We need a cassette for 300 mm wafers on film frames, to carry them from mounting through dicing to die bonding. It holds thirteen frames and is open at the front, so a gripper can draw one at a time while an elevator steps 10 mm. Frames are SEMI G74 steel: 380 mm across flats, 400 over the round corners, 350 bore, 1.5 thick, 0.44 kg with the wafer. Nothing may touch the wafer or the tape inside the bore. We'd sell about 300 a year as a premium product, so accuracy and cleanliness come before cost.

It has to fit the tools. The body is 394.4 wide, its front face 193 ahead of the frame centre, and the lowest slot is centred 32.7 above the rails it stands on, every slot within 0.1. Load ports have a flat deck and three SEMI E57 pins: 115 either side and 80 ahead of centre, and one 120 behind. They suit 90 degree vees with the apex 14.5 above the deck; docked, the rails clear the deck by 1 at most. Plain stages have a low stop that must meet the cassette 58 behind centre. A conveyor guide needs a step 3 wide and 13.5 high along the lower left edge. A frame pushed home sits within 2 mm of centre.

People carry it full, with one hand or two, so lifting must stand 300 N without bending anything. Keep it under 9 kg empty and 215 high when put down, and let cassettes stack. Frames must lock in with 2.5 mm free play at most, hold when tipped mouth down, and unlock with a gloved finger at under 12 N. Someone will forget to lock it; no frame may fall out then either. Keep dust off from above, let us see in from there, and let us count frames from behind. It's cleanroom use, 10 to 60 °C, washed in DI water, no lubricant. We're a precision machining firm with the usual outside suppliers for sheet metal, castings, mouldings, extrusions, springs, welding and finishing.

# The design

Sizes are in mm. Positions are from the frames' centre, heights from the rails' underside.

## What the frames and the carry ask for

- Thirteen frames weigh 13 × 0.44 = 5.7 kg, or 56 N. With a 7.8 kg cassette the full load is 13.5 kg, 132 N, so the 300 N lift covers a jerk of 2.3 times.
- The front flats of seated frames lie at 190 and the front face at 193. Only 3 mm is left for anything across the middle of the mouth.
- The round corners leave free space between rim and side wall. That is where a lock can go.

## Main choices

| Choice | Option | At the brief's limits | Result |
| --- | --- | --- | --- |
| Side walls | Extruded with slots | Usual tolerance over a 120 stack of slots is several tenths, against 0.1 | Loses |
| | Moulded | A large tool for 600 walls a year | Loses |
| | Milled plate | All slots cut from one zero | Chosen |
| Lock | Door across the mouth | 3 mm for door, hinge and catch | Loses |
| | Rod on a round corner, swung round the side wall | Stays inside the outline parked and shut | Chosen |
| Handles | Fixed, 96 tall | About 284 high, against 215 | Loses |
| | Folding | Below the 188.5 top edge | Chosen |
| Back-up catch | Toothed bar dropping by weight | 36 g gives 0.35 N | Loses |
| | The same bar with a spring | 1.6 to 2.6 N more | Chosen |

The body is two side plates joined by two bases below and a bridge above, with a clear top and a sheet rear cover.

## Slots that steer and centre a frame

Slots are 5 wide with mouths flared to 7.4. Their bottoms are 381.4 apart, leaving 0.7 each side of a centred frame. Rib tips are 358.4 apart, outside the 350 bore, so no ledge reaches the tape inside it. Two upright rear stops have 29 degree facets tangent to the 200 rim radius. A frame touching both is centred.

## Sitting on pins, stages and other cassettes

Three radial vees are cut into blocks that are one piece with the bases, so no insert can shift. Apexes are 13.7 above the rails, which puts the rails 0.8 above the port deck.

The rear pin carries about 132 × 80/200 = 53 N in the middle of a 72 × 4.5 deck. Over the 350 between its feet, with ends held square and no help counted from the stop bar, FL³/192EI gives 0.3. A 3 mm deck would give 1.1 and could put the rails on the port.

A bar under the rear deck gives stages their stop face at 58. Dowels 5 in diameter stand 4 above the top edges and enter sockets in the next cassette's rails.

## The swing latch

A 3 × 5 flat wire stands across all slots on two 45 long arms. It swings the long way round the right plate's nose and parks in an outer groove. Shut, it stands about 0.6 off the rims.

- **Load.** The rod meets the rims 38 degrees from the sideways axis. Mouth down without friction it takes 56/sin 38° = 91 N. Over a 155 span that makes about 2,060 N·mm; with a section modulus of 9.3 mm³ the stress is 220 MPa and the bow about 1.1. A 3 mm round rod would bow over 6.
- **Staying shut.** The arms stand 3 degrees past dead centre, so frames push the lower one against a stop pin, not open.
- **Release.** A finger presses the bail down. The lower arm leaves its notch after 2.5 and travel ends at 4.5. The spring gives about 1 N/mm and is fitted 3 short of free length, so the force ends near 8 N.

The pivots run in acetal bushes, without lubricant. The welds are at the rod's ends, away from its highest stress.

## When nobody shuts the latch

A toothed comb hides in line with the left plate's ribs while its shoe stands on a table, a port deck or another cassette. Lifting lets the spring drive it down 5.7. Each tooth, at least 4 thick, is then level with a ledge and leaves at most 1.0 above it, less than the 1.5 frame. Setting down opens it again. Docked, the comb stands 0.8 lower and still leaves 4.9 of each slot open.

## The lift path

Folded grips lie on the bridge's floor. Raised, they stand apart for two hands or meet for one, when each pulls 150/cos 35° = 183 N.

- Grip: 183 × 89/4 over 49 mm³ is 83 MPa.
- Hinge pin: 92 N across a 9 gap is 78 MPa.
- Plate neck behind the cover groove, 3 thick: with the bridge ends fully clamped, 14,000 N·mm over a 108 length is 86 MPa, against a yield near 170.

The bridge is centred 19 ahead of the frames, so the cassette hangs slightly rear down and frames rest towards their stops.

## Pieces, materials and processes at 300 a year

| Piece | Material | Process and what it asks |
| --- | --- | --- |
| Side plates | 6063-T6, anodised | Milled; slots from one zero, round track corners |
| Bases | 6063-T6, hard anodised | Milled; vees and length in one set-up |
| Bridge, locating bar | 6063-T6, anodised | Milled; pads and bars stand as islands |
| Rear stops, comb | 6063-T6, hard anodised | Milled, tumbled |
| Rear cover | 5052-H32, anodised | Laser cut and bent; reliefs beside the lower flange |
| Top cover | Clear acrylic, 5 | Laser cut, recesses milled; 0.8 side gap for heat |
| Handles | 304 rod | Bent, then drilled |
| Latch rod | 301 spring wire | Sawn square |
| Latch arms | 304 sheet | Laser cut, welded to the rod, eyes reamed in line |
| Comb shoe | Acetal | Laser cut |
| Latch bushes | Acetal | Turned |
| Springs | 301 wire | Coiled |

Dowels, screws and four silicone cushions for the top cover are bought. The shoulder screw guiding the comb's top is a standard low-head type.

## Building it

1. Fit stacking pin, rear stop, comb, spring and shoe to the left plate.
2. Screw the locating bar to the rear base, then add both bases.
3. Pin the handles into the bridge and add it.
4. Fit stacking pin, bushes, stop pin and spring to the right plate. Slip the welded bail over the nose, press in the pivots, and add the rear stop.
5. Join the right plate to the body.
6. Stick the cushions in the top cover, slide it in from the rear, seat its screws, and close the rear.

## Check against the brief

The model's release waits for the buyer's answers on free play and the hidden strip, and for the open points at the end.

| Target | Verdict |
| --- | --- |
| Thirteen G74 frames, wafer and tape inside the bore untouched | Met as drawn: rib tips stay 4.2 − 0.7 = 3.5 outside the bore |
| Width 394.4, front 193, first slot 32.7 | Met as drawn |
| Slots within 0.1 | To be tested on the first lot |
| E57 pins, rails at most 1 clear | 0.8 as drawn; loaded, rear sag takes 0.3 of it with the deck's ends held square, but over 1 if they could turn freely and the stop bar gave no help: to be tested, and the deck made thicker if the rails touch |
| Stop face at 58, conveyor step | Met as drawn: bar face at 58, step 3 × 13.5 |
| Frame within 2 of centre | Met as drawn: centred on both stops, 0.7/sin 29° = 1.4 off on only one |
| 300 N lift | Met by calculation, 86 MPa at worst; proof pull to be done |
| Under 9 kg, under 215 high | Met: 7.8 kg, 192.5 |
| Stacking | Met as drawn: pins 5 wide and 4 high, sockets 5.5 and 7 |
| Unlock under 12 N | Met by calculation: about 8 N, or 9 pressed at the arm's end with bush friction of 0.2 |
| Free play 2.5 | Met as drawn fore and aft: about 2.2 with pivot play; thin margin, to be measured. Up and down, the slots leave 3.5: missed if the limit holds there too, which the buyer must say. Slots 3.8 wide, which the model doesn't have, would leave 3.8 − 1.5 = 2.3, with 0.2 over for tolerances, but give grippers 1.2 less |
| Holds mouth down | To be tested, with cold drawn dowels |
| Unlocked frames stay in | Not if one already stands over 23 out (see below); otherwise to be tested |
| Dust cover, view from above | Dust met as drawn, view partly met. The top cover ends at an arc 1.5 clear of the latch's sweep, since it can shift 0.8 sideways and 1.25 forward in its recesses. The sweep passes about 0.6 outside the rims, so 1.5 − 0.6 = 0.9 of steel rim stays bare, well outside the bore; a square notch with the same clearance would bare up to 20. The bridge hides a strip 108 deep; the buyer must say whether the strip may stay hidden, since the lift needs the bridge there |
| Count from behind | Met as drawn: the window's lower edge is at 29 and the lowest frame's underside at 30.2, so 1.2 is to spare. An edge 4 higher would stand 1.3 above that frame and show its rear edge only from about 18 degrees above |
| 10 to 60 °C, DI water, no lubricant | No lubricant: met. Heat met as drawn: acrylic sets the upper limit and outgrows the plates by 193 × 0.00005 × 40 = 0.4 a side, within its 0.8 gap; it must not meet alcohol. Drying after DI water and particles from the dry sliding comb to be tested |
| Cost | Not costed |

Weak spots still open:

- The upper latch pivot stands 13 out of its bush. Mouth down it sees 46 × 13/2.65, about 225 MPa, above the yield of soft 304, and its arm and weld take the same moment. The dowels must therefore be ordered cold drawn, which the model doesn't state yet, and the weld's stress worked out; this joint leads the tipping test.
- The rod's bow adds nearly 2 of forward movement under that load, about 4 with the free play. If the buyer wants 2.5 there too, the rod must be stiffer.
- With the latch forgotten, a frame slides 22 to 23 before a tooth stops it. It can wedge and must be pushed home by hand, if the buyer agrees. One already further out isn't held, and it keeps the whole comb up by 1.5, so others can slip under the teeth: each tooth must drop alone, and a frame that far out must be pushed home before lifting.
- The comb needs a deck under the left rail. A bump over 0.3 under its shoe lifts the teeth into the frames' path. To be asked: is every tool flat there?
- The comb's track leaves 3.3 of the left plate. The parking groove leaves 1.5 behind the right plate's slots. What knocks both stand has to be worked out.
- While swinging, the latch reaches about 43 beyond the side and 8 beyond the front; the buyer has to confirm that room.

design.py (build123d, millimetres) builds the pieces and their assembly, and ends with product, the parts list, where each made piece names the folder of its shop programs. Its other words: bodies: what moves as one, the first standing still; joins: how the copies of a body hold; joints: a tree, each at 0 in the pose drawn; after: joints that move first; holds_by: the pair that keeps a setting, or hand, or load; lifted: off the floor for this move; stops: copies that meet at the end of a range; springs: their two ends; order: each copy with the way it comes from, and how far; show: about six seconds of the product at work; carries: the load of its use; yearly: how many are made in a year; spec: the ratings, loads, sizes and flows of such a product; turn: leaves its place by turning.

FILE: design.py
"""Cassette for thirteen 12-inch wafer frames: x across, y to the rear, z up, origin under the frames' centre."""
from math import asin, atan2, degrees, radians, sin, tan

from build123d import *


# Body
WIDTH, HEIGHT = 394.4, 188.5
FRONT, REAR = -193, 194  # SEMI G77: front face 193 from the frames' centre
PLATE_T, WALL_T, NECK_T = 18, 12, 3  # side plate over the ribs, at rail and lip, behind the top cover
DECK_Z, LEDGE_Z, LIP_Z = 19, 166.5, 176.5
HALF, SPAN = WIDTH / 2, WIDTH - 2 * WALL_T
NOSE, CORNER = PLATE_T - WALL_T, 1.5  # front chamfers of the ribs, and of rail and lip
RAIL_H, REBATE = 13.5, 3
STEP_Y = -98  # the right plate is cut back above and below from here forward

# Frame slots 300: 381.4 between the bottoms, for SEMI G74 frames of 380 across flats
SLOTS, PITCH, FIRST_SLOT, SLOT_W, WEB_T, FLARE = 13, 10, 32.7, 5, 6.5, 1.2
FRAME_R = 200
SLOT_ZS = [FIRST_SLOT + i * PITCH for i in range(SLOTS)]

# Screws and dowels
TAP_DRILL = {3: 2.5, 4: 3.3, 5: 4.2}
CLEARANCE = {3: 3.4, 4: 4.5, 5: 5.5}
COUNTERBORE = {3: 6, 4: 8, 5: 9.5}
CAP_HEAD = {3: (5.5, 2.5), 4: (7, 3), 5: (8.5, 4)}  # diameter, key
TAP_RUNOUT, REAM_RUNOUT, REAM_STOCK, PRESS = 2.5, 1, 0.2, 0.03

# Stacking pins and their sockets
STACK_D, STACK_L, STACK_DEPTH, STACK_X = 5, 12, 8, 7.5
SOCKET_W, SOCKET_H, SOCKET_X = 5.5, 7, 4.7

# Bases
FRONT_BASE_Y, FRONT_BASE_W, FRONT_SCREW_PITCH = -67, 58, 42
REAR_BASE_Y, REAR_BASE_W, REAR_SCREW_PITCH = 94, 72, 56
FOOT_Z, FOOT_W, DECK_T, DECK_CHAMFER, BASE_SCREW_Z, BASE_SCREW_SEAT = 0.5, 10, 4.5, 0.8, 7, 7.5
BAY_Z, BLOCK_IN, BLOCK_OUT = DECK_Z - DECK_T, 78, 129
REAR_BLOCK_W, REAR_BLOCK_L = 38, 40
# SEMI E57 kinematic coupling (FOUP base): three radial 90 degree vees over the load port's pins
PORT_PIN_X, PORT_PIN_Y, VEE_H = 115, -80, 14.5
PORT_Z = -0.8  # SEMI G77: docked, the rails stand up to 1 clear of the port's plane
BAR_L, BAR_W, BAR_H, BAR_PITCH, BAR_SCREW_SEAT = 350, 8, 13.5, 110, 5.6
BAR_Y = REAR_BASE_Y - REAR_BASE_W / 2 + BAR_W / 2
BAR_XS = [(i - 1.5) * BAR_PITCH for i in range(4)]
BASE_SCREW_YS = [y + s * pitch / 2 for y, pitch in ((FRONT_BASE_Y, FRONT_SCREW_PITCH), (REAR_BASE_Y, REAR_SCREW_PITCH)) for s in (-1, 1)]

# Bridge and handles
BRIDGE_Y, BRIDGE_W, BRIDGE_H, FLOOR_T, RIM_T = -19, 108, HEIGHT - LIP_Z, 3, 5
KEEPER_L, KEEPER_W, KEEPER_PITCH, PAD_L = 275, 20, 60, 17.5
BRIDGE_SCREW_SEAT, BRIDGE_THREAD = 5.5, 11
BRIDGE_SCREW_YS, BRIDGE_SCREW_Z = [BRIDGE_Y + s * KEEPER_PITCH / 2 for s in (-1, 1)], LIP_Z + BRIDGE_H / 2
HANDLE_D, HANDLE_L, HANDLE_W, HANDLE_R = 7.938, 96, 89, 12  # 5/16 inch rod
HINGE_X, HINGE_H = 60, 7.4
DROOP = degrees(asin((HINGE_H - FLOOR_T - HANDLE_D / 2) / HANDLE_L))  # a folded grip lies on the bridge's floor
PIN_D, PIN_L, PIN_SUNK, PIN_HOLE = 3, 20, 1, 3.2  # length and running fit

# Covers
COVER_T, COVER_HALF, COVER_REAR, COVER_GAP, COVER_R = 5, 193.4, 192, 1.5, 4  # the gap is to the latch's sweep
LEFT_CLAMP_YS, RIGHT_CLAMP_YS, CLAMP_X, CLAMP_L, CLAMP_RELIEF = (-169, 176), (-82, 176), 7, 14, 1.2
CLAMPS = [(s * (HALF - CLAMP_X), y) for s, ys in ((-1, LEFT_CLAMP_YS), (1, RIGHT_CLAMP_YS)) for y in ys]
# With its head seated, each screw dents a rubber cushion in a recess that keys the cover and lets it grow
CUSHION_D, CUSHION_TOP, CUSHION_T, SQUEEZE, RECESS_W, RECESS_DEPTH = 5, 4.2, 2, 0.5, 5.5, 3.5
CUSHION_Z = LEDGE_Z + COVER_T - RECESS_DEPTH
CLAMP_BORE = HEIGHT - CLAMP_L - (CUSHION_Z + CUSHION_T - SQUEEZE)
PANEL_T, PANEL_R, PANEL_W, PANEL_TOP = 1.52, 1.6, 392, 174
FLANGE_L, FLANGE_W, RELIEF_W, RELIEF_H = 357, 12, 2, 5
WINDOW_W, WINDOW_H, WINDOW_Z, WINDOW_R = 44, 135, 96.5, 4  # from below the lowest frame
EAR_R, PANEL_SCREW_X, PANEL_SCREW_ZS, PANEL_THREAD = 2, PLATE_T / 2, (25, 160.5), 8

# Rear stops: the frame's rim lands on a flat facet that is tangent to it
STOP_Y, STOP_W, STOP_T, STOP_H, STOP_FACET = 105, 20, 5, 143.5, 29
STOP_FACET_W = FRAME_R / sin(radians(STOP_FACET)) - (HALF - PLATE_T - STOP_T) / tan(radians(STOP_FACET)) - (STOP_Y - STOP_W / 2)
STOP_SCREW_ZS, STOP_SCREW_SEAT = (23.5, 158), 4.5

# Swing latch: a bail on two stub pivots; angles are clockwise from the rear, seen from above
PIVOT_X, PIVOT_Y = 4, -154
ROD_T, ROD_W, ROD_R = 3, 5, 1.4  # round-edged flat wire, which meets the frames edge on
ARM_L, ARM_T, EYE_D = 45, 3.04, 5.8  # the rod passes seated frames with over 0.5 to spare
ARM_TAPER = degrees(asin((EYE_D - ROD_T) / 2 / ARM_L))
LATCH_PRESS, DETENT_DEPTH, DETENT_PLAY = 4.5, 2.5, 0.3
ROD_LOW, ROD_HIGH = RAIL_H + DETENT_DEPTH, LEDGE_Z + LATCH_PRESS
PARKED, PAST_CENTRE, OVERTRAVEL = 1, 3, 0.5
SHUT = 360 - degrees(atan2(HALF - PIVOT_X, -PIVOT_Y)) + PAST_CENTRE  # past dead centre, so a frame can't push it open
PARK_W, PARK_DEPTH, PARK_Y = 8.5, 5, PIVOT_Y + ARM_L
POST_D, POST_L, POST_DEPTH, POST_ALONG = 4, 16, 8, 10.4  # a pin under the nose stops the pressed arm below its shut detent
PIVOT_HOLE, PIVOT_DEPTH = 3.4, PIN_L + 1  # deep enough to punch the pivots through the arms, which frees the bail
BUSH_D, BUSH_BORE, BUSH_L, BUSH_LEAD, BUSH_LEAD_L = 5.05, 3.2, 3.5, 0.4, 1.4  # pressed in and captive on the pivots
BUSH_SEAT, SEAT_LOW, SEAT_HIGH = 5, 20, 156
SPRING_Z = SEAT_HIGH + BUSH_L

# Sprung comb: a safety catch that keeps frames from falling out if the swing latch, which holds them home, was left parked.
# Table, port deck or the cassette below holds it open by its shoe; lifted, it drops to the ledges
COMB_Y, TRACK_W, TRACK_X, TRACK_Z, TRACK_R = -115, 12, 3.3, 9, 2.5
RAMP_L, RAMP_DEPTH = 10, 0.6  # the slot bottoms fall toward the track, so no frame catches on it
COMB_PLAY, COMB_TOP, COMB_R, SPINE_X, TOOTH_FACET, TOOTH_FACET_W = 0.2, 165, 3, 6, 30, 1.2
GAP_BELOW, GAP_ABOVE = 2.8, 3.2  # from a slot's middle; docked, the comb stands 0.8 lower
COMB_DROP, COMB_RISE = GAP_ABOVE + SLOT_W / 2, 0.5
COMB_W, COMB_X, COMB_Z = TRACK_W - 2 * COMB_PLAY, TRACK_X + COMB_PLAY, TRACK_Z + COMB_DROP
# The shoe runs in a slot in the rail, with its sole ahead of the notch in the cassette below
SHOE_X, SHOE_T, SHOE_L, SHOE_H, SOLE_L, SHOE_RAMP = 4.8, 4, 34, 11, 7, 25
STEM_W, STEM_TOP, SHOE_SCREW_Z, COMB_THREAD = 11, 25.5, 22, 5
SHOE_Y, SHOE_SLOT_W = COMB_Y + (STEM_W - SHOE_L) / 2, SHOE_T + 2 * COMB_PLAY
NEST_D, NEST_LOW, NEST_HIGH = 4.2, 8, 27  # the spring stands in a notch of the shoe and a hole of the plate
GUIDE_Z, GUIDE_SLOT_W, GUIDE_RECESS_W, GUIDE_RECESS = 160.5, 4.2, 7.5, 1.7  # the guide screw's slot in the outer face
GUIDE_SLOT_L, GUIDE_SLOT_Z = COMB_DROP + 4 * COMB_RISE, GUIDE_Z - COMB_DROP / 2

# Diameter, wire, fitted and free length, and active coils
SPRINGS = {"Latch spring": (4.4, 0.5, ROD_HIGH - SPRING_Z, 14.5, 9), "Comb spring": (3.8, 0.35, NEST_HIGH - NEST_LOW, 34, 18)}

CAP_SCREWS = {"Stop screw": (3, 18), "Base screw": (4, 12), "Bridge screw": (5, 16), "Bar screw": (3, 12), "Top cover screw": (3, CLAMP_L)}
BUTTON_SCREW = (3, 8, 5.7, 1.65, 0.25, 2)  # then the head's diameter, height, rim and key
GUIDE_SCREW = (3, 4, 4, 2, 6.5, 1.3, 2)  # then diameter and height of shoulder and head, and the key
DOWELS = {"Hinge pin": (PIN_D, PIN_L), "Latch pivot": (PIN_D, PIN_L), "Latch stop pin": (POST_D, POST_L), "Stacking pin": (STACK_D, STACK_L)}

# Size, counterbore depth and (y, z) of the screws through each side plate
SIDE_SCREWS = [(3, STOP_SCREW_SEAT, [(STOP_Y, z) for z in STOP_SCREW_ZS]),
               (4, BASE_SCREW_SEAT, [(y, BASE_SCREW_Z) for y in BASE_SCREW_YS]),
               (5, BRIDGE_SCREW_SEAT, [(y, BRIDGE_SCREW_Z) for y in BRIDGE_SCREW_YS])]


def facing(point, normal):
    """The place of a hole or screw on a face."""
    return Plane(origin=point, z_dir=normal).location


def swung(angle, radius):
    """A point at an angle round the latch's pivot."""
    return Vector(0, radius).rotate(Axis.Z, -angle)


def detent_corners():
    return [Vector(), swung(SHUT + ARM_TAPER, ARM_L), swung(PARKED - ARM_TAPER, ARM_L)]


def post_place():
    flank = SHUT + OVERTRAVEL - ARM_TAPER
    return swung(flank, POST_ALONG) + swung(flank + 90, (EYE_D + POST_D) / 2)


def tapped_hole(size, depth):
    Hole(size / 2, depth)
    Hole(TAP_DRILL[size] / 2, depth + TAP_RUNOUT)


def dowel_hole(size, depth):
    Hole((size - PRESS) / 2, depth)
    Hole((size - REAM_STOCK) / 2, depth + REAM_RUNOUT)


def side_plate(clamp_ys):
    """What both side plates share: the outer face on x = 0, the ribs toward +x."""
    with BuildPart() as plate:
        with BuildSketch(Plane.XZ.offset(-REAR)):
            Polygon((0, 0), (WALL_T, 0), (WALL_T, DECK_Z), (PLATE_T, DECK_Z), (PLATE_T, LEDGE_Z), (NECK_T, LEDGE_Z),
                    (NECK_T, LIP_Z), (WALL_T, LIP_Z), (WALL_T, HEIGHT), (0, HEIGHT), align=None)
        extrude(amount=REAR - FRONT)
        with BuildSketch():  # chamfered nose
            Polygon((WALL_T, FRONT), (PLATE_T, FRONT), (PLATE_T, FRONT + NOSE), align=None)
        extrude(amount=HEIGHT, mode=Mode.SUBTRACT)
        with BuildSketch(Plane.XY, Plane.XY.offset(LIP_Z)):  # corners of rail and lip
            with Locations((WALL_T, FRONT)):
                RegularPolygon(CORNER, 4)
        extrude(amount=DECK_Z, mode=Mode.SUBTRACT)
        with BuildSketch(Plane.YZ.offset(WEB_T)):  # slots with flared mouths
            with Locations([(FRONT, z) for z in SLOT_ZS]):
                Rectangle(REAR - FRONT, SLOT_W, align=(Align.MIN, Align.CENTER))
                RegularPolygon(SLOT_W / 2 + FLARE, 4)
        extrude(amount=PLATE_T, mode=Mode.SUBTRACT)
        with BuildSketch(Plane((WALL_T + NOSE / 2, FRONT + NOSE / 2, 0), x_dir=(0, 0, 1), z_dir=(1, 1, 0))):
            with Locations([(z, 0) for z in SLOT_ZS]):  # the flare goes on along the nose
                RegularPolygon(SLOT_W / 2 + FLARE, 4)
        extrude(amount=NOSE, both=True, mode=Mode.SUBTRACT)
        with BuildSketch(Plane.YZ.offset(SOCKET_X)):  # socket for the pin of the cassette below
            SlotOverall(2 * SOCKET_H, SOCKET_W, rotation=90)
        extrude(amount=WALL_T, mode=Mode.SUBTRACT)
        for size, seat, places in SIDE_SCREWS:
            with Locations([facing((0, y, z), (-1, 0, 0)) for y, z in places]):
                CounterBoreHole(CLEARANCE[size] / 2, COUNTERBORE[size] / 2, seat)
        with Locations([(CLAMP_X, y, HEIGHT) for y in clamp_ys]):
            CounterBoreHole(3 / 2, COUNTERBORE[3] / 2, CLAMP_BORE, HEIGHT - LIP_Z)
            Hole(CLEARANCE[3] / 2, CLAMP_BORE + CLAMP_RELIEF)
        with Locations((STACK_X, 0, HEIGHT)):
            dowel_hole(STACK_D, STACK_DEPTH)
        with Locations([facing((PANEL_SCREW_X, REAR, z), (0, 1, 0)) for z in PANEL_SCREW_ZS]):
            tapped_hole(3, PANEL_THREAD)
    return plate.part


def make_left_plate():
    with BuildPart() as plate:
        add(side_plate(LEFT_CLAMP_YS))
        with Locations((0, FRONT, 0)):  # rebate along the conveyor rail
            Box(REBATE, REAR - FRONT, RAIL_H, align=Align.MIN, mode=Mode.SUBTRACT)
        with BuildSketch(Plane.YZ.offset(TRACK_X)):  # the comb's track, open at the top
            with Locations((COMB_Y, TRACK_Z)):
                RectangleRounded(TRACK_W, HEIGHT, TRACK_R, align=(Align.CENTER, Align.MIN))
        extrude(amount=PLATE_T, mode=Mode.SUBTRACT)
        with BuildSketch(*[Plane((WEB_T, COMB_Y, z)) for z in SLOT_ZS]):  # ramps in the slot bottoms
            Polygon((0, TRACK_W / 2 + RAMP_L), (-RAMP_DEPTH, TRACK_W / 2), (-RAMP_DEPTH, -TRACK_W / 2), (0, -TRACK_W / 2 - RAMP_L), align=None)
        extrude(amount=SLOT_W / 2, both=True, mode=Mode.SUBTRACT)
        with BuildSketch(Plane.YZ):
            with Locations((COMB_Y, TRACK_Z)):  # window for the shoe's screw
                RectangleRounded(TRACK_W, STEM_TOP + COMB_RISE - TRACK_Z, TRACK_R, align=(Align.CENTER, Align.MIN))
            with Locations((COMB_Y, GUIDE_SLOT_Z)):
                SlotCenterToCenter(GUIDE_SLOT_L, GUIDE_SLOT_W, rotation=90)
        extrude(amount=TRACK_X, mode=Mode.SUBTRACT)
        with BuildSketch(Plane.YZ):  # recess for the guide screw's head
            with Locations((COMB_Y, GUIDE_SLOT_Z)):
                SlotCenterToCenter(GUIDE_SLOT_L, GUIDE_RECESS_W, rotation=90)
        extrude(amount=GUIDE_RECESS, mode=Mode.SUBTRACT)
        with BuildSketch(Plane((SHOE_X + SHOE_T / 2, SHOE_Y, 0))):  # slot for the shoe
            SlotCenterToCenter(SHOE_L, SHOE_SLOT_W, rotation=90)
        extrude(amount=SHOE_H + COMB_RISE, mode=Mode.SUBTRACT)
        with Locations(facing((SHOE_X + SHOE_T / 2, SHOE_Y, 0), (0, 0, -1))):
            Hole(NEST_D / 2, NEST_HIGH)
    return plate.part


def make_right_plate():
    with BuildPart() as plate:
        add(side_plate(RIGHT_CLAMP_YS))
        mirror(about=Plane.YZ, mode=Mode.REPLACE)
        with BuildSketch(Plane.YZ):  # room for the latch's arms
            with Locations((STEP_Y, LEDGE_Z)):
                Rectangle(STEP_Y - FRONT, HEIGHT - LEDGE_Z, align=(Align.MAX, Align.MIN))
            with Locations((STEP_Y, 0)):
                Rectangle(STEP_Y - FRONT, RAIL_H, align=(Align.MAX, Align.MIN))
        extrude(amount=-PLATE_T, mode=Mode.SUBTRACT)
        with Locations((0, PARK_Y, 0)):  # groove for the parked latch
            Box(PARK_DEPTH, PARK_W, HEIGHT, align=(Align.MAX, Align.CENTER, Align.MIN), mode=Mode.SUBTRACT)
        with BuildSketch(Plane((-PIVOT_X, PIVOT_Y, RAIL_H))):  # detent: one wall holds the lower arm parked, the other shut
            Polygon(*detent_corners(), align=None)
            offset(amount=EYE_D / 2 + DETENT_PLAY)
        extrude(amount=DETENT_DEPTH, mode=Mode.SUBTRACT)
        for z, seat, way in ((LEDGE_Z, SEAT_HIGH, 1), (ROD_LOW, SEAT_LOW, -1)):
            with Locations(facing((-PIVOT_X, PIVOT_Y, z), (0, 0, way))):
                dowel_hole(BUSH_SEAT, abs(z - seat) - REAM_RUNOUT)
                Hole(PIVOT_HOLE / 2, PIVOT_DEPTH)
        with Locations(facing(post_place() + (-PIVOT_X, PIVOT_Y, ROD_LOW), (0, 0, -1))):
            dowel_hole(POST_D, POST_DEPTH)
    return plate.part


def base(width, screw_pitch):
    """A deck on two end feet."""
    with BuildPart() as deck:
        with BuildSketch(Plane.XY.offset(FOOT_Z)):
            Rectangle(SPAN, width)
        extrude(amount=DECK_Z - FOOT_Z)
        chamfer(deck.edges().filter_by(Axis.X).group_by(Axis.Z)[-1], DECK_CHAMFER)
        with BuildSketch():
            Rectangle(SPAN - 2 * FOOT_W, width)
        extrude(amount=BAY_Z, mode=Mode.SUBTRACT)
        with Locations([facing((s * SPAN / 2, t * screw_pitch / 2, BASE_SCREW_Z), (s, 0, 0)) for s in (-1, 1) for t in (-1, 1)]):
            Hole(4 / 2, FOOT_W)
    return deck.part


def make_front_base():
    with BuildPart() as deck:
        with BuildSketch(Plane.XY.offset(FOOT_Z)):  # locating blocks
            with GridLocations(BLOCK_IN + BLOCK_OUT, 0, 2, 1):
                Rectangle(BLOCK_OUT - BLOCK_IN, FRONT_BASE_W)
        extrude(amount=BAY_Z - FOOT_Z)
        for s in (-1, 1):
            with BuildSketch(Plane((0, -FRONT_BASE_Y, PORT_Z), x_dir=(0, 0, 1), z_dir=(s * PORT_PIN_X, PORT_PIN_Y, 0))):
                RegularPolygon(VEE_H, 4)
            extrude(amount=HALF, mode=Mode.SUBTRACT)
        add(base(FRONT_BASE_W, FRONT_SCREW_PITCH))
    return deck.part


def make_rear_base():
    with BuildPart() as deck:
        add(base(REAR_BASE_W, REAR_SCREW_PITCH))
        with BuildSketch(Plane.XZ.offset(-REAR_BASE_W / 2)):  # vee block
            with Locations((0, FOOT_Z)):
                Rectangle(REAR_BLOCK_W, BAY_Z - FOOT_Z, align=(Align.CENTER, Align.MIN))
            with Locations((0, PORT_Z)):
                RegularPolygon(VEE_H, 4, mode=Mode.SUBTRACT)
        extrude(amount=REAR_BLOCK_L)
        with Locations([(x, BAR_Y - REAR_BASE_Y, DECK_Z) for x in BAR_XS]):
            Hole(3 / 2)
    return deck.part


def make_locating_bar():
    with BuildPart() as bar:
        Box(BAR_L, BAR_W, BAR_H, align=(Align.CENTER, Align.CENTER, Align.MIN))
        with Locations([facing((x, 0, 0), (0, 0, -1)) for x in BAR_XS]):
            CounterBoreHole(CLEARANCE[3] / 2, COUNTERBORE[3] / 2, BAR_SCREW_SEAT)
    return bar.part


def make_bridge():
    with BuildPart() as bridge:
        with BuildSketch():
            Rectangle(SPAN, BRIDGE_W)
        extrude(amount=FLOOR_T)
        with BuildSketch():
            with GridLocations(0, BRIDGE_W - RIM_T, 1, 2):  # rims
                Rectangle(SPAN, RIM_T)
            with GridLocations(0, KEEPER_PITCH, 1, 2):  # keeper bars
                Rectangle(KEEPER_L, KEEPER_W)
            with GridLocations(SPAN - PAD_L, KEEPER_PITCH, 2, 2):  # screw pads
                Rectangle(PAD_L, KEEPER_W)
        extrude(amount=BRIDGE_H)
        for s in (-1, 1):
            with Locations([facing((s * SPAN / 2, y - BRIDGE_Y, BRIDGE_H / 2), (s, 0, 0)) for y in BRIDGE_SCREW_YS]):
                tapped_hole(5, BRIDGE_THREAD)
            with Locations([facing((x, s * BRIDGE_W / 2, HINGE_H), (0, s, 0)) for x in (-HINGE_X, HINGE_X)]):
                dowel_hole(PIN_D, PIN_SUNK + PIN_L)
    return bridge.part


def make_handle():
    """Hinged on the y axis; its domed ends turn clear of the bridge's floor."""
    ends = [(0, -HANDLE_W / 2), (0, HANDLE_W / 2)]
    with BuildPart() as handle:
        with BuildLine():
            FilletPolyline(ends[0], (HANDLE_L, -HANDLE_W / 2), (HANDLE_L, HANDLE_W / 2), ends[1], radius=HANDLE_R)
        with BuildSketch(Plane(ends[0], z_dir=(1, 0, 0))):
            Circle(HANDLE_D / 2)
        sweep()
        with Locations([facing(end, (-1, 0, 0)) for end in ends]):
            Sphere(HANDLE_D / 2, arc_size1=0, align=None)
        with Locations(Plane.XZ):
            Hole(PIN_HOLE / 2)
    return handle.part


def make_top_cover():
    with BuildPart() as cover:
        with BuildSketch() as outline:
            Polygon((-COVER_HALF, FRONT), (COVER_HALF, FRONT), (COVER_HALF, COVER_REAR), (-COVER_HALF, COVER_REAR), align=None)
            with Locations((HALF - PIVOT_X, PIVOT_Y)):  # room for the latch's sweep
                Circle(ARM_L + ROD_T / 2 + COVER_GAP, mode=Mode.SUBTRACT)
            fillet(outline.vertices(), COVER_R)
        extrude(amount=COVER_T)
        with BuildSketch(Plane.XY.offset(COVER_T)):  # recesses, open to the edge
            for x, y in CLAMPS:
                SlotCenterPoint((HALF if x > 0 else -HALF, y), (x, y), RECESS_W)
        extrude(amount=-RECESS_DEPTH, mode=Mode.SUBTRACT)
    return cover.part


def make_rear_cover():
    """A shallow channel with a flat ear at each end; its inner face is on y = 0."""
    with BuildPart() as panel:
        with BuildSketch(Plane.YZ) as section:
            with Locations((PANEL_T - FLANGE_W, (DECK_Z + PANEL_TOP) / 2)):
                Rectangle(FLANGE_W, PANEL_TOP - DECK_Z, align=(Align.MIN, Align.CENTER))
                Rectangle(FLANGE_W - PANEL_T, PANEL_TOP - DECK_Z - 2 * PANEL_T, align=(Align.MIN, Align.CENTER), mode=Mode.SUBTRACT)
            fillet(section.vertices().group_by(Axis.X)[1], PANEL_R)
            fillet(section.vertices().group_by(Axis.X)[-1], PANEL_R + PANEL_T)
        extrude(amount=FLANGE_L / 2, both=True)
        with BuildSketch(Plane.XZ) as ear:  # ears
            with Locations((FLANGE_L / 2, DECK_Z)):
                Rectangle((PANEL_W - FLANGE_L) / 2, LEDGE_Z - DECK_Z, align=Align.MIN)
            fillet(ear.vertices().group_by(Axis.X)[-1], EAR_R)
            with Locations(((FLANGE_L + RELIEF_W) / 2, DECK_Z)):
                SlotOverall(2 * RELIEF_H, RELIEF_W, rotation=90, mode=Mode.SUBTRACT)
            with Locations([(HALF - PANEL_SCREW_X, z) for z in PANEL_SCREW_ZS]):
                Circle(CLEARANCE[3] / 2, mode=Mode.SUBTRACT)
            mirror(about=Plane.YZ)
        extrude(amount=PANEL_T, dir=(0, 1, 0))
        with BuildSketch(Plane.XZ):
            with Locations((0, WINDOW_Z)):
                RectangleRounded(WINDOW_W, WINDOW_H, WINDOW_R)
        extrude(amount=-PANEL_T, mode=Mode.SUBTRACT)
    return panel.part


def faceted_bar(thick, width, facet, angle):
    """The section of a bar with its back on x = 0 and a facet along each edge of its face."""
    half = [(0, width / 2), (thick - facet * tan(radians(angle)), width / 2), (thick, width / 2 - facet)]
    Polygon(*[(x, -y) for x, y in half], *half[::-1], align=None)


def make_rear_stop():
    """Its back is on x = 0; it fits either side plate."""
    with BuildPart() as stop:
        with BuildSketch():
            faceted_bar(STOP_T, STOP_W, STOP_FACET_W, STOP_FACET)
        extrude(amount=STOP_H)
        with Locations([facing((0, 0, z - DECK_Z), (-1, 0, 0)) for z in STOP_SCREW_ZS]):
            Hole(3 / 2)
    return stop.part


def make_comb():
    """Its back is on x = 0, and its heights are those in the open position."""
    with BuildPart() as comb:
        with BuildSketch(Plane.YZ) as outline:
            with Locations((0, COMB_Z)):
                Rectangle(COMB_W, COMB_TOP - COMB_Z, align=(Align.CENTER, Align.MIN))
            fillet(outline.vertices().group_by(Axis.Y)[0], COMB_R)
        extrude(amount=PLATE_T)
        with BuildSketch():
            faceted_bar(PLATE_T - COMB_X, COMB_W, TOOTH_FACET_W, TOOTH_FACET)
        extrude(amount=HEIGHT, mode=Mode.INTERSECT)
        with BuildSketch(Plane.XZ):
            Rectangle(SHOE_X + SHOE_T - COMB_X, STEM_TOP, align=Align.MIN)  # lap for the shoe, whose stem butts on the shoulder
            with Locations((WALL_T - COMB_X, 0)):  # heel, flush with the rail
                Rectangle(NOSE, DECK_Z, align=Align.MIN)
            with Locations([(SPINE_X - COMB_X, z - GAP_BELOW) for z in SLOT_ZS]):
                Rectangle(PLATE_T, GAP_BELOW + GAP_ABOVE, align=Align.MIN)
        extrude(amount=COMB_W, both=True, mode=Mode.SUBTRACT)
        with Locations([facing((x, 0, z), (-1, 0, 0)) for x, z in ((SHOE_X + SHOE_T - COMB_X, SHOE_SCREW_Z), (0, GUIDE_Z))]):
            tapped_hole(3, COMB_THREAD)
    return comb.part


def make_comb_shoe():
    """Flat, with the middle of its sole at the origin; it is ramped both ways to ride over edges and rollers."""
    end, rise = SHOE_L / 2, (SHOE_L - SOLE_L) / 2 * tan(radians(SHOE_RAMP))
    with BuildPart() as shoe:
        with BuildSketch():
            Polygon((-SOLE_L / 2, 0), (SOLE_L / 2, 0), (end, rise), (end, STEM_TOP), (end - STEM_W, STEM_TOP),
                    (end - STEM_W, SHOE_H), (-end, SHOE_H), (-end, rise), align=None)
            with Locations((0, NEST_LOW)):
                Rectangle(NEST_D, SHOE_H, align=(Align.CENTER, Align.MIN), mode=Mode.SUBTRACT)
            with Locations((COMB_Y - SHOE_Y, SHOE_SCREW_Z)):
                Circle(CLEARANCE[3] / 2, mode=Mode.SUBTRACT)
        extrude(amount=SHOE_T)
    return shoe.part


def make_latch_rod():
    """Upright, with the edge that meets the frames rounded about the z axis, half the wire's thickness out from it."""
    with BuildPart() as rod:
        with BuildSketch():
            with Locations((0, (ROD_T - ROD_W) / 2)):
                RectangleRounded(ROD_T, ROD_W, ROD_R)
        extrude(amount=ROD_HIGH - ROD_LOW)
    return rod.part


def make_latch_arm():
    """Tapers along +y from the pivot's eye to the rod."""
    with BuildPart() as arm:
        with BuildSketch():
            with BuildLine():
                eye = CenterArc((0, 0), EYE_D / 2, 180 - ARM_TAPER, 180 + 2 * ARM_TAPER)
                tip = CenterArc((0, ARM_L), ROD_T / 2, ARM_TAPER, 180 - 2 * ARM_TAPER)
                Line(eye @ 1, tip @ 0)
                Line(tip @ 1, eye @ 0)
            make_face()
        extrude(amount=ARM_T)
        Hole((PIN_D - PRESS) / 2)
    return arm.part


def make_latch_bush():
    with BuildPart() as bush:
        with BuildSketch(Plane.XZ):
            Polygon((BUSH_BORE / 2, 0), (BUSH_D / 2 - BUSH_LEAD, 0), (BUSH_D / 2, BUSH_LEAD_L), (BUSH_D / 2, BUSH_L), (BUSH_BORE / 2, BUSH_L), align=None)
        revolve(axis=Axis.Z)
    return bush.part


def coil(size, wire, length, *winding):
    with BuildPart() as spring:
        Cylinder(size / 2, length, align=(Align.CENTER, Align.CENTER, Align.MIN))
        Hole(size / 2 - wire)
    return spring.part


def make_latch_spring():
    return coil(*SPRINGS["Latch spring"])


def make_comb_spring():
    return coil(*SPRINGS["Comb spring"])


def make_cover_cushion():
    with BuildPart() as cushion:
        Cone(CUSHION_TOP / 2, CUSHION_D / 2, CUSHION_T, align=(Align.CENTER, Align.CENTER, Align.MAX))
    return cushion.part


def make_dowel(size, length):
    with BuildPart() as pin:
        Cylinder(size / 2, length, align=(Align.CENTER, Align.CENTER, Align.MIN))
        chamfer(pin.edges().filter_by(GeomType.CIRCLE), size / 10)
    return pin.part


def make_cap_screw(size, length):
    head, key = CAP_HEAD[size]
    with BuildPart() as screw:
        Cylinder(head / 2, size, align=(Align.CENTER, Align.CENTER, Align.MIN))
        Cylinder(size / 2, length, align=(Align.CENTER, Align.CENTER, Align.MAX))
        rims = screw.edges().filter_by(GeomType.CIRCLE).sort_by(Axis.Z)
        chamfer([rims[0], rims[-1]], size / 10)
        with BuildSketch(Plane.XY.offset(size)):
            RegularPolygon(key / 2, 6, major_radius=False)
        extrude(amount=-0.55 * size, mode=Mode.SUBTRACT)
    return screw.part


def make_button_screw():
    size, length, head, height, rim, key = BUTTON_SCREW
    with BuildPart() as screw:
        with BuildSketch(Plane.XZ):
            with BuildLine():
                edge = Polyline((0.6 * key, height), (0, height), (0, -length), (size / 2, -length), (size / 2, 0), (head / 2, 0), (head / 2, rim))
                RadiusArc(edge @ 0, edge @ 1, size)
            make_face()
        revolve(axis=Axis.Z)
        with BuildSketch(Plane.XY.offset(height)):
            RegularPolygon(key / 2, 6, major_radius=False)
        extrude(amount=-key / 2, mode=Mode.SUBTRACT)
    return screw.part


def make_guide_screw():
    size, length, shoulder, shoulder_l, head, height, key = GUIDE_SCREW
    with BuildPart() as screw:
        for d, z, h in ((size, -length, length), (shoulder, 0, shoulder_l), (head, shoulder_l, height)):
            with BuildSketch(Plane.XY.offset(z)):
                Circle(d / 2)
            extrude(amount=h)
        with BuildSketch(Plane.XY.offset(shoulder_l + height)):
            RegularPolygon(key / 2, 6, major_radius=False)
        extrude(amount=-height, mode=Mode.SUBTRACT)
    return screw.part


def side_screws(size):
    """The places of the screws of one size: left plate, then right."""
    return [facing((s * (HALF - seat), y, z), (s, 0, 0)) for s in (-1, 1) for d, seat, places in SIDE_SCREWS if d == size for y, z in places]


def on_pivot(z):
    return (HALF - PIVOT_X, PIVOT_Y, z)


def over_sole(z):
    return (SHOE_X + SHOE_T / 2 - HALF, SHOE_Y, z)


if __name__ == "__main__":
    handle, stop, bush, pin = make_handle(), make_rear_stop(), make_latch_bush(), make_dowel(PIN_D, PIN_L)
    screw = {name: make_cap_screw(*size) for name, size in CAP_SCREWS.items()}
    assembly = Compound(children=[
        Location((-HALF, 0, 0)) * make_left_plate(),  # Left plate-1
        Location((HALF, 0, 0)) * make_right_plate(),  # Right plate-1
        Location((0, FRONT_BASE_Y, 0)) * make_front_base(),  # Front base-1
        Location((0, REAR_BASE_Y, 0)) * make_rear_base(),  # Rear base-1
        Location((0, BAR_Y, BAY_Z - BAR_H)) * make_locating_bar(),  # Locating bar-1
        Location((0, BRIDGE_Y, LIP_Z)) * make_bridge(),  # Bridge-1
        Location((-HINGE_X, BRIDGE_Y, LIP_Z + HINGE_H), (0, -DROOP, 180)) * handle,  # Handle-1
        Location((HINGE_X, BRIDGE_Y, LIP_Z + HINGE_H), (0, DROOP, 0)) * handle,  # Handle-2
        Location((0, 0, LEDGE_Z)) * make_top_cover(),  # Top cover-1
        Location((0, REAR, 0)) * make_rear_cover(),  # Rear cover-1
        Location((PLATE_T - HALF, STOP_Y, DECK_Z)) * stop,  # Rear stop-1
        Location((HALF - PLATE_T, STOP_Y, DECK_Z), (0, 0, 180)) * stop,  # Rear stop-2
        Location((COMB_X - HALF, COMB_Y, 0)) * make_comb(),  # Comb-1
        Location((SHOE_X - HALF, SHOE_Y, 0)) * Plane.YZ.location * make_comb_shoe(),  # Comb shoe-1
        facing((SHOE_X - HALF, COMB_Y, SHOE_SCREW_Z), (-1, 0, 0)) * make_button_screw(),  # Shoe screw-1
        facing((COMB_X - HALF, COMB_Y, GUIDE_Z), (-1, 0, 0)) * make_guide_screw(),  # Guide screw-1
        Location(over_sole(NEST_LOW)) * make_comb_spring(),  # Comb spring-1
        Location(swung(PARKED, ARM_L) + on_pivot(ROD_LOW), (0, 0, -PARKED)) * make_latch_rod(),  # Latch rod-1
        *[Location(on_pivot(z), (0, 0, -PARKED)) * make_latch_arm() for z in (ROD_LOW - ARM_T, ROD_HIGH)],  # Latch arm
        *[Location(on_pivot(z)) * pin for z in (ROD_LOW - ARM_T, ROD_HIGH + ARM_T - PIN_L)],  # Latch pivot
        Location(post_place() + on_pivot(ROD_LOW + POST_DEPTH - POST_L)) * make_dowel(POST_D, POST_L),  # Latch stop pin-1
        Location(on_pivot(SEAT_LOW), (180, 0, 0)) * bush,  # Latch bush-1
        Location(on_pivot(SEAT_HIGH)) * bush,  # Latch bush-2
        Location(on_pivot(SPRING_Z)) * make_latch_spring(),  # Latch spring-1
        *[facing((x, BRIDGE_Y + s * (BRIDGE_W / 2 - PIN_SUNK), LIP_Z + HINGE_H), (0, -s, 0)) * pin
          for s in (-1, 1) for x in (-HINGE_X, HINGE_X)],  # Hinge pin
        *[Location((s * (HALF - STACK_X), 0, HEIGHT - STACK_DEPTH)) * make_dowel(STACK_D, STACK_L) for s in (-1, 1)],  # Stacking pin
        *[place * screw["Stop screw"] for place in side_screws(3)],  # Stop screw
        *[place * screw["Base screw"] for place in side_screws(4)],  # Base screw
        *[place * screw["Bridge screw"] for place in side_screws(5)],  # Bridge screw
        *[facing((x, BAR_Y, BAY_Z - BAR_H + BAR_SCREW_SEAT), (0, 0, -1)) * screw["Bar screw"] for x in BAR_XS],  # Bar screw
        *[Location((x, y, CUSHION_Z), (180, 0, 0)) * make_cover_cushion() for x, y in CLAMPS],  # Cover cushion
        *[Location((x, y, HEIGHT - CLAMP_BORE)) * screw["Top cover screw"] for x, y in CLAMPS],  # Top cover screw
        *[facing((s * (HALF - PANEL_SCREW_X), REAR + PANEL_T, z), (0, 1, 0)) * make_button_screw()
          for s in (-1, 1) for z in PANEL_SCREW_ZS],  # Rear cover screw
    ])


def made(folder, material="aluminium 6063-T6", finish="black anodised"):
    return {"folder": folder, "material": material, "finish": finish}


def bought(name):
    return {"bought": name, "material": STAINLESS, "finish": "stainless steel"}


def copies(name, *numbers):
    return [f"{name}-{n}" for n in numbers]


def put(names, way, travel=30):
    return {"put": names, "from": way, "travel": travel}


STAINLESS, SPRING_STAINLESS = "stainless steel 304", "stainless spring steel 301"
CARRY_N = 300  # rating of the bridge, and of both handles together
LEFT, RIGHT, AHEAD, BEHIND, BELOW, ABOVE = [-1, 0, 0], [1, 0, 0], [0, -1, 0], [0, 1, 0], [0, 0, -1], [0, 0, 1]
HANDLE_OVER = DROOP + 180 - degrees(asin((BRIDGE_H + HANDLE_D / 2 - HINGE_H) / HANDLE_L))  # the grip lies on the keeper bars
HANDLES_MEET = DROOP + 89 + degrees(asin((HINGE_X - HANDLE_D / 2) / HANDLE_L))  # both grips in one hand
HANDLE_N = round(CARRY_N / 2 / sin(radians(HANDLES_MEET)))  # along each leaning handle
LATCH_END = SHUT + OVERTRAVEL - PARKED

product = {
    "name": "12-inch wafer frame cassette, 13 slots",
    "yearly": 300,
    "pieces": {
        "Left plate": made("left_plate"),
        "Right plate": made("right_plate"),
        "Front base": made("front_base"),
        "Rear base": made("rear_base"),
        "Locating bar": made("locating_bar"),
        "Bridge": made("bridge"),
        "Rear stop": made("rear_stop"),
        "Comb": made("comb"),
        "Rear cover": made("rear_cover", "aluminium 5052-H32"),
        "Top cover": made("top_cover", "acrylic", "clear"),
        "Handle": made("handle", STAINLESS, "stainless steel"),
        "Latch rod": made("latch_rod", SPRING_STAINLESS, "stainless steel"),
        "Latch arm": made("latch_arm", STAINLESS, "stainless steel"),
        "Latch spring": made("latch_spring", SPRING_STAINLESS, "stainless steel"),
        "Comb spring": made("comb_spring", SPRING_STAINLESS, "stainless steel"),
        "Comb shoe": made("comb_shoe", "acetal (POM)", "black plastic"),
        "Latch bush": made("latch_bush", "acetal (POM)", "black plastic"),
        **{name: bought(f"ISO2338 {size}x{length}") for name, (size, length) in DOWELS.items()},
        **{name: bought(f"ISO4762 M{size}x{length}") for name, (size, length) in CAP_SCREWS.items()},
        **{name: bought("ISO7380 M{}x{}".format(*BUTTON_SCREW)) for name in ("Rear cover screw", "Shoe screw")},
        "Guide screw": {**bought("low-head shoulder screw {2} x {3}, M{0} x {1}, A2".format(*GUIDE_SCREW)), "grams": 0.8,
                        "threads": [{"male": True, "d": GUIDE_SCREW[0], "pitch": 0.5, "from": [0, 0, 0], "to": [0, 0, -GUIDE_SCREW[1]]}]},
        "Cover cushion": {"bought": f"FOOT {CUSHION_D}x{CUSHION_T}", "material": "silicone", "finish": "clear"},
    },
    "bodies": {
        "body": ["Left plate-1"],
        "left handle": ["Handle-1"],
        "right handle": ["Handle-2"],
        "latch": ["Latch rod-1", *copies("Latch arm", 1, 2), *copies("Latch pivot", 1, 2)],
        "comb": ["Comb-1", "Comb shoe-1", "Shoe screw-1", "Guide screw-1"],
    },
    "joins": [
        *[[name, "Bridge-1", "press"] for name in copies("Hinge pin", 1, 2, 3, 4)],
        *[[name, "Right plate-1", "press"] for name in ("Stacking pin-2", "Latch bush-2", "Latch bush-1", "Latch stop pin-1")],
        ["Stacking pin-1", "Left plate-1", "press"],
        *[[f"Latch pivot-{n}", f"Latch arm-{n}", "press"] for n in (1, 2)],
        *[[name, "Latch rod-1", "weld"] for name in copies("Latch arm", 1, 2)],  # TIG in a jig, off the plate, where the rod is least bent
        *[[name, "Top cover-1", "glue"] for name in copies("Cover cushion", 1, 2, 3, 4)],  # self-adhesive
    ],
    "joints": [
        *[{"name": name, "type": "hinge", "on": "body", "moves": name, "at": [s * HINGE_X, BRIDGE_Y, LIP_Z + HINGE_H],
           "axis": [0, -s, 0], "range": [0, HANDLE_OVER], "holds_by": "hand"} for name, s in (("left handle", -1), ("right handle", 1))],
        {"name": "latch", "type": "turn-slide", "on": "body", "moves": "latch", "at": on_pivot(LEDGE_Z), "axis": BELOW,
         "range": {"slide": [0, LATCH_PRESS], "turn": [0, LATCH_END]}, "after": {"latch.slide": LATCH_PRESS},
         "holds_by": ["Latch arm-1", "Right plate-1"]},
        {"name": "comb", "type": "slide", "on": "body", "moves": "comb", "at": over_sole(NEST_LOW), "axis": BELOW,
         "range": [-COMB_RISE, COMB_DROP], "lifted": True},
    ],
    "stops": [
        *[{"joint": joint, "at": at, "between": [name, "Bridge-1"]}
          for joint, name in (("left handle", "Handle-1"), ("right handle", "Handle-2")) for at in (0, HANDLE_OVER)],
        {"joint": "latch.slide", "at": 0, "between": ["Latch arm-1", "Right plate-1"]},
        {"joint": "latch.slide", "at": LATCH_PRESS, "between": ["Latch arm-2", "Right plate-1"]},
        {"joint": "latch.turn", "at": LATCH_END, "between": ["Latch arm-1", "Latch stop pin-1"]},
        {"joint": "comb", "at": -COMB_RISE, "between": ["Comb shoe-1", "Left plate-1"]},
        {"joint": "comb", "at": COMB_DROP, "between": ["Comb-1", "Left plate-1"]},
    ],
    "springs": [{"copy": "Latch spring-1", "from": ["body", on_pivot(SPRING_Z)], "to": ["latch", on_pivot(ROD_HIGH)]},
                {"copy": "Comb spring-1", "from": ["comb", over_sole(NEST_LOW)], "to": ["body", over_sole(NEST_HIGH)]}],
    "order": [
        {"put": ["Left plate-1"]},
        put(["Stacking pin-1"], ABOVE),
        put(["Rear stop-1"], RIGHT),
        put(copies("Stop screw", 1, 2), LEFT),
        put(["Comb-1"], RIGHT),
        put(["Comb spring-1"], BELOW),
        put(["Comb shoe-1"], BELOW),
        put(["Shoe screw-1", "Guide screw-1"], LEFT),
        {"group": "rear base", "steps": [{"put": ["Rear base-1"]}, put(["Locating bar-1"], BELOW), put(copies("Bar screw", 1, 2, 3, 4), BELOW)]},
        put(["@rear base"], RIGHT),
        put(["Front base-1"], RIGHT),
        put(copies("Base screw", 1, 2, 3, 4), LEFT),
        {"group": "bridge", "steps": [{"put": ["Bridge-1"]}, put(copies("Handle", 1, 2), ABOVE),
                                      put(copies("Hinge pin", 1, 2), AHEAD), put(copies("Hinge pin", 3, 4), BEHIND)]},
        put(["@bridge"], RIGHT),
        put(copies("Bridge screw", 1, 2), LEFT),
        {"group": "bail", "steps": [{"put": ["Latch rod-1"]}, put(["Latch arm-1"], BELOW), put(["Latch arm-2"], ABOVE)]},
        {"group": "right side", "steps": [
            {"put": ["Right plate-1"]},
            put(["Stacking pin-2", "Latch bush-2"], ABOVE),
            put(["Latch bush-1", "Latch stop pin-1"], BELOW),
            put(["Latch spring-1"], ABOVE),
            {"put": ["@bail"], "path": [[0, 0, -DETENT_DEPTH - 0.5], [30, 0, 0]]},
            put(["Latch pivot-1"], BELOW),
            put(["Latch pivot-2"], ABOVE),
            put(["Rear stop-2"], LEFT),
            put(copies("Stop screw", 3, 4), RIGHT)]},
        put(["@right side"], RIGHT),
        put(copies("Base screw", 5, 6, 7, 8) + copies("Bridge screw", 3, 4), RIGHT),
        {"group": "cover", "steps": [{"put": ["Top cover-1"]}, put(copies("Cover cushion", 1, 2, 3, 4), ABOVE)]},
        put(["@cover"], BEHIND, 400),
        put(copies("Top cover screw", 1, 2, 3, 4), ABOVE),
        put(["Rear cover-1"], BEHIND),
        put(copies("Rear cover screw", 1, 2, 3, 4), BEHIND),
    ],
    "show": [
        {"move": {"latch.slide": LATCH_PRESS}, "seconds": 0.4},
        {"move": {"latch.turn": SHUT - PARKED}, "seconds": 1.4},
        {"move": {"latch.slide": 0}, "seconds": 0.3},
        {"move": {"left handle": HANDLES_MEET, "right handle": HANDLES_MEET}, "seconds": 1.2},
        {"move": {"comb": COMB_DROP}, "seconds": 0.4},
        {"move": {"comb": 0}, "seconds": 0.4},
        {"move": {"left handle": 0, "right handle": 0}, "seconds": 1},
        {"move": {"latch.slide": LATCH_PRESS}, "seconds": 0.3},
        {"move": {"latch.turn": 0}, "seconds": 1.2},
        {"move": {"latch.slide": 0}, "seconds": 0.3},
    ],
    "carries": [{"on": ["Left plate-1", "Right plate-1"], "newtons": 56}],  # thirteen steel frames with wafers, one to each pair of ledges
    "spec": {
        "size": [WIDTH, REAR - FRONT + PANEL_T + BUTTON_SCREW[3], HEIGHT + STACK_L - STACK_DEPTH],
        "grams": 7800, "wafer": 300, "range_c": [10, 60],
        "loads": [{"on": "Bridge-1", "newtons": CARRY_N, "way": ABOVE},
                  {"on": "Handle-1", "newtons": HANDLE_N, "way": LEFT}, {"on": "Handle-2", "newtons": HANDLE_N, "way": RIGHT}],
        # Of a FOUP base it has only the three vees, two on the front base and one on the rear
        "mates": [["Left plate-1", "frame slots 300"], ["Front base-1", "FOUP base", [0, 0, PORT_Z], BELOW]],
    },
}
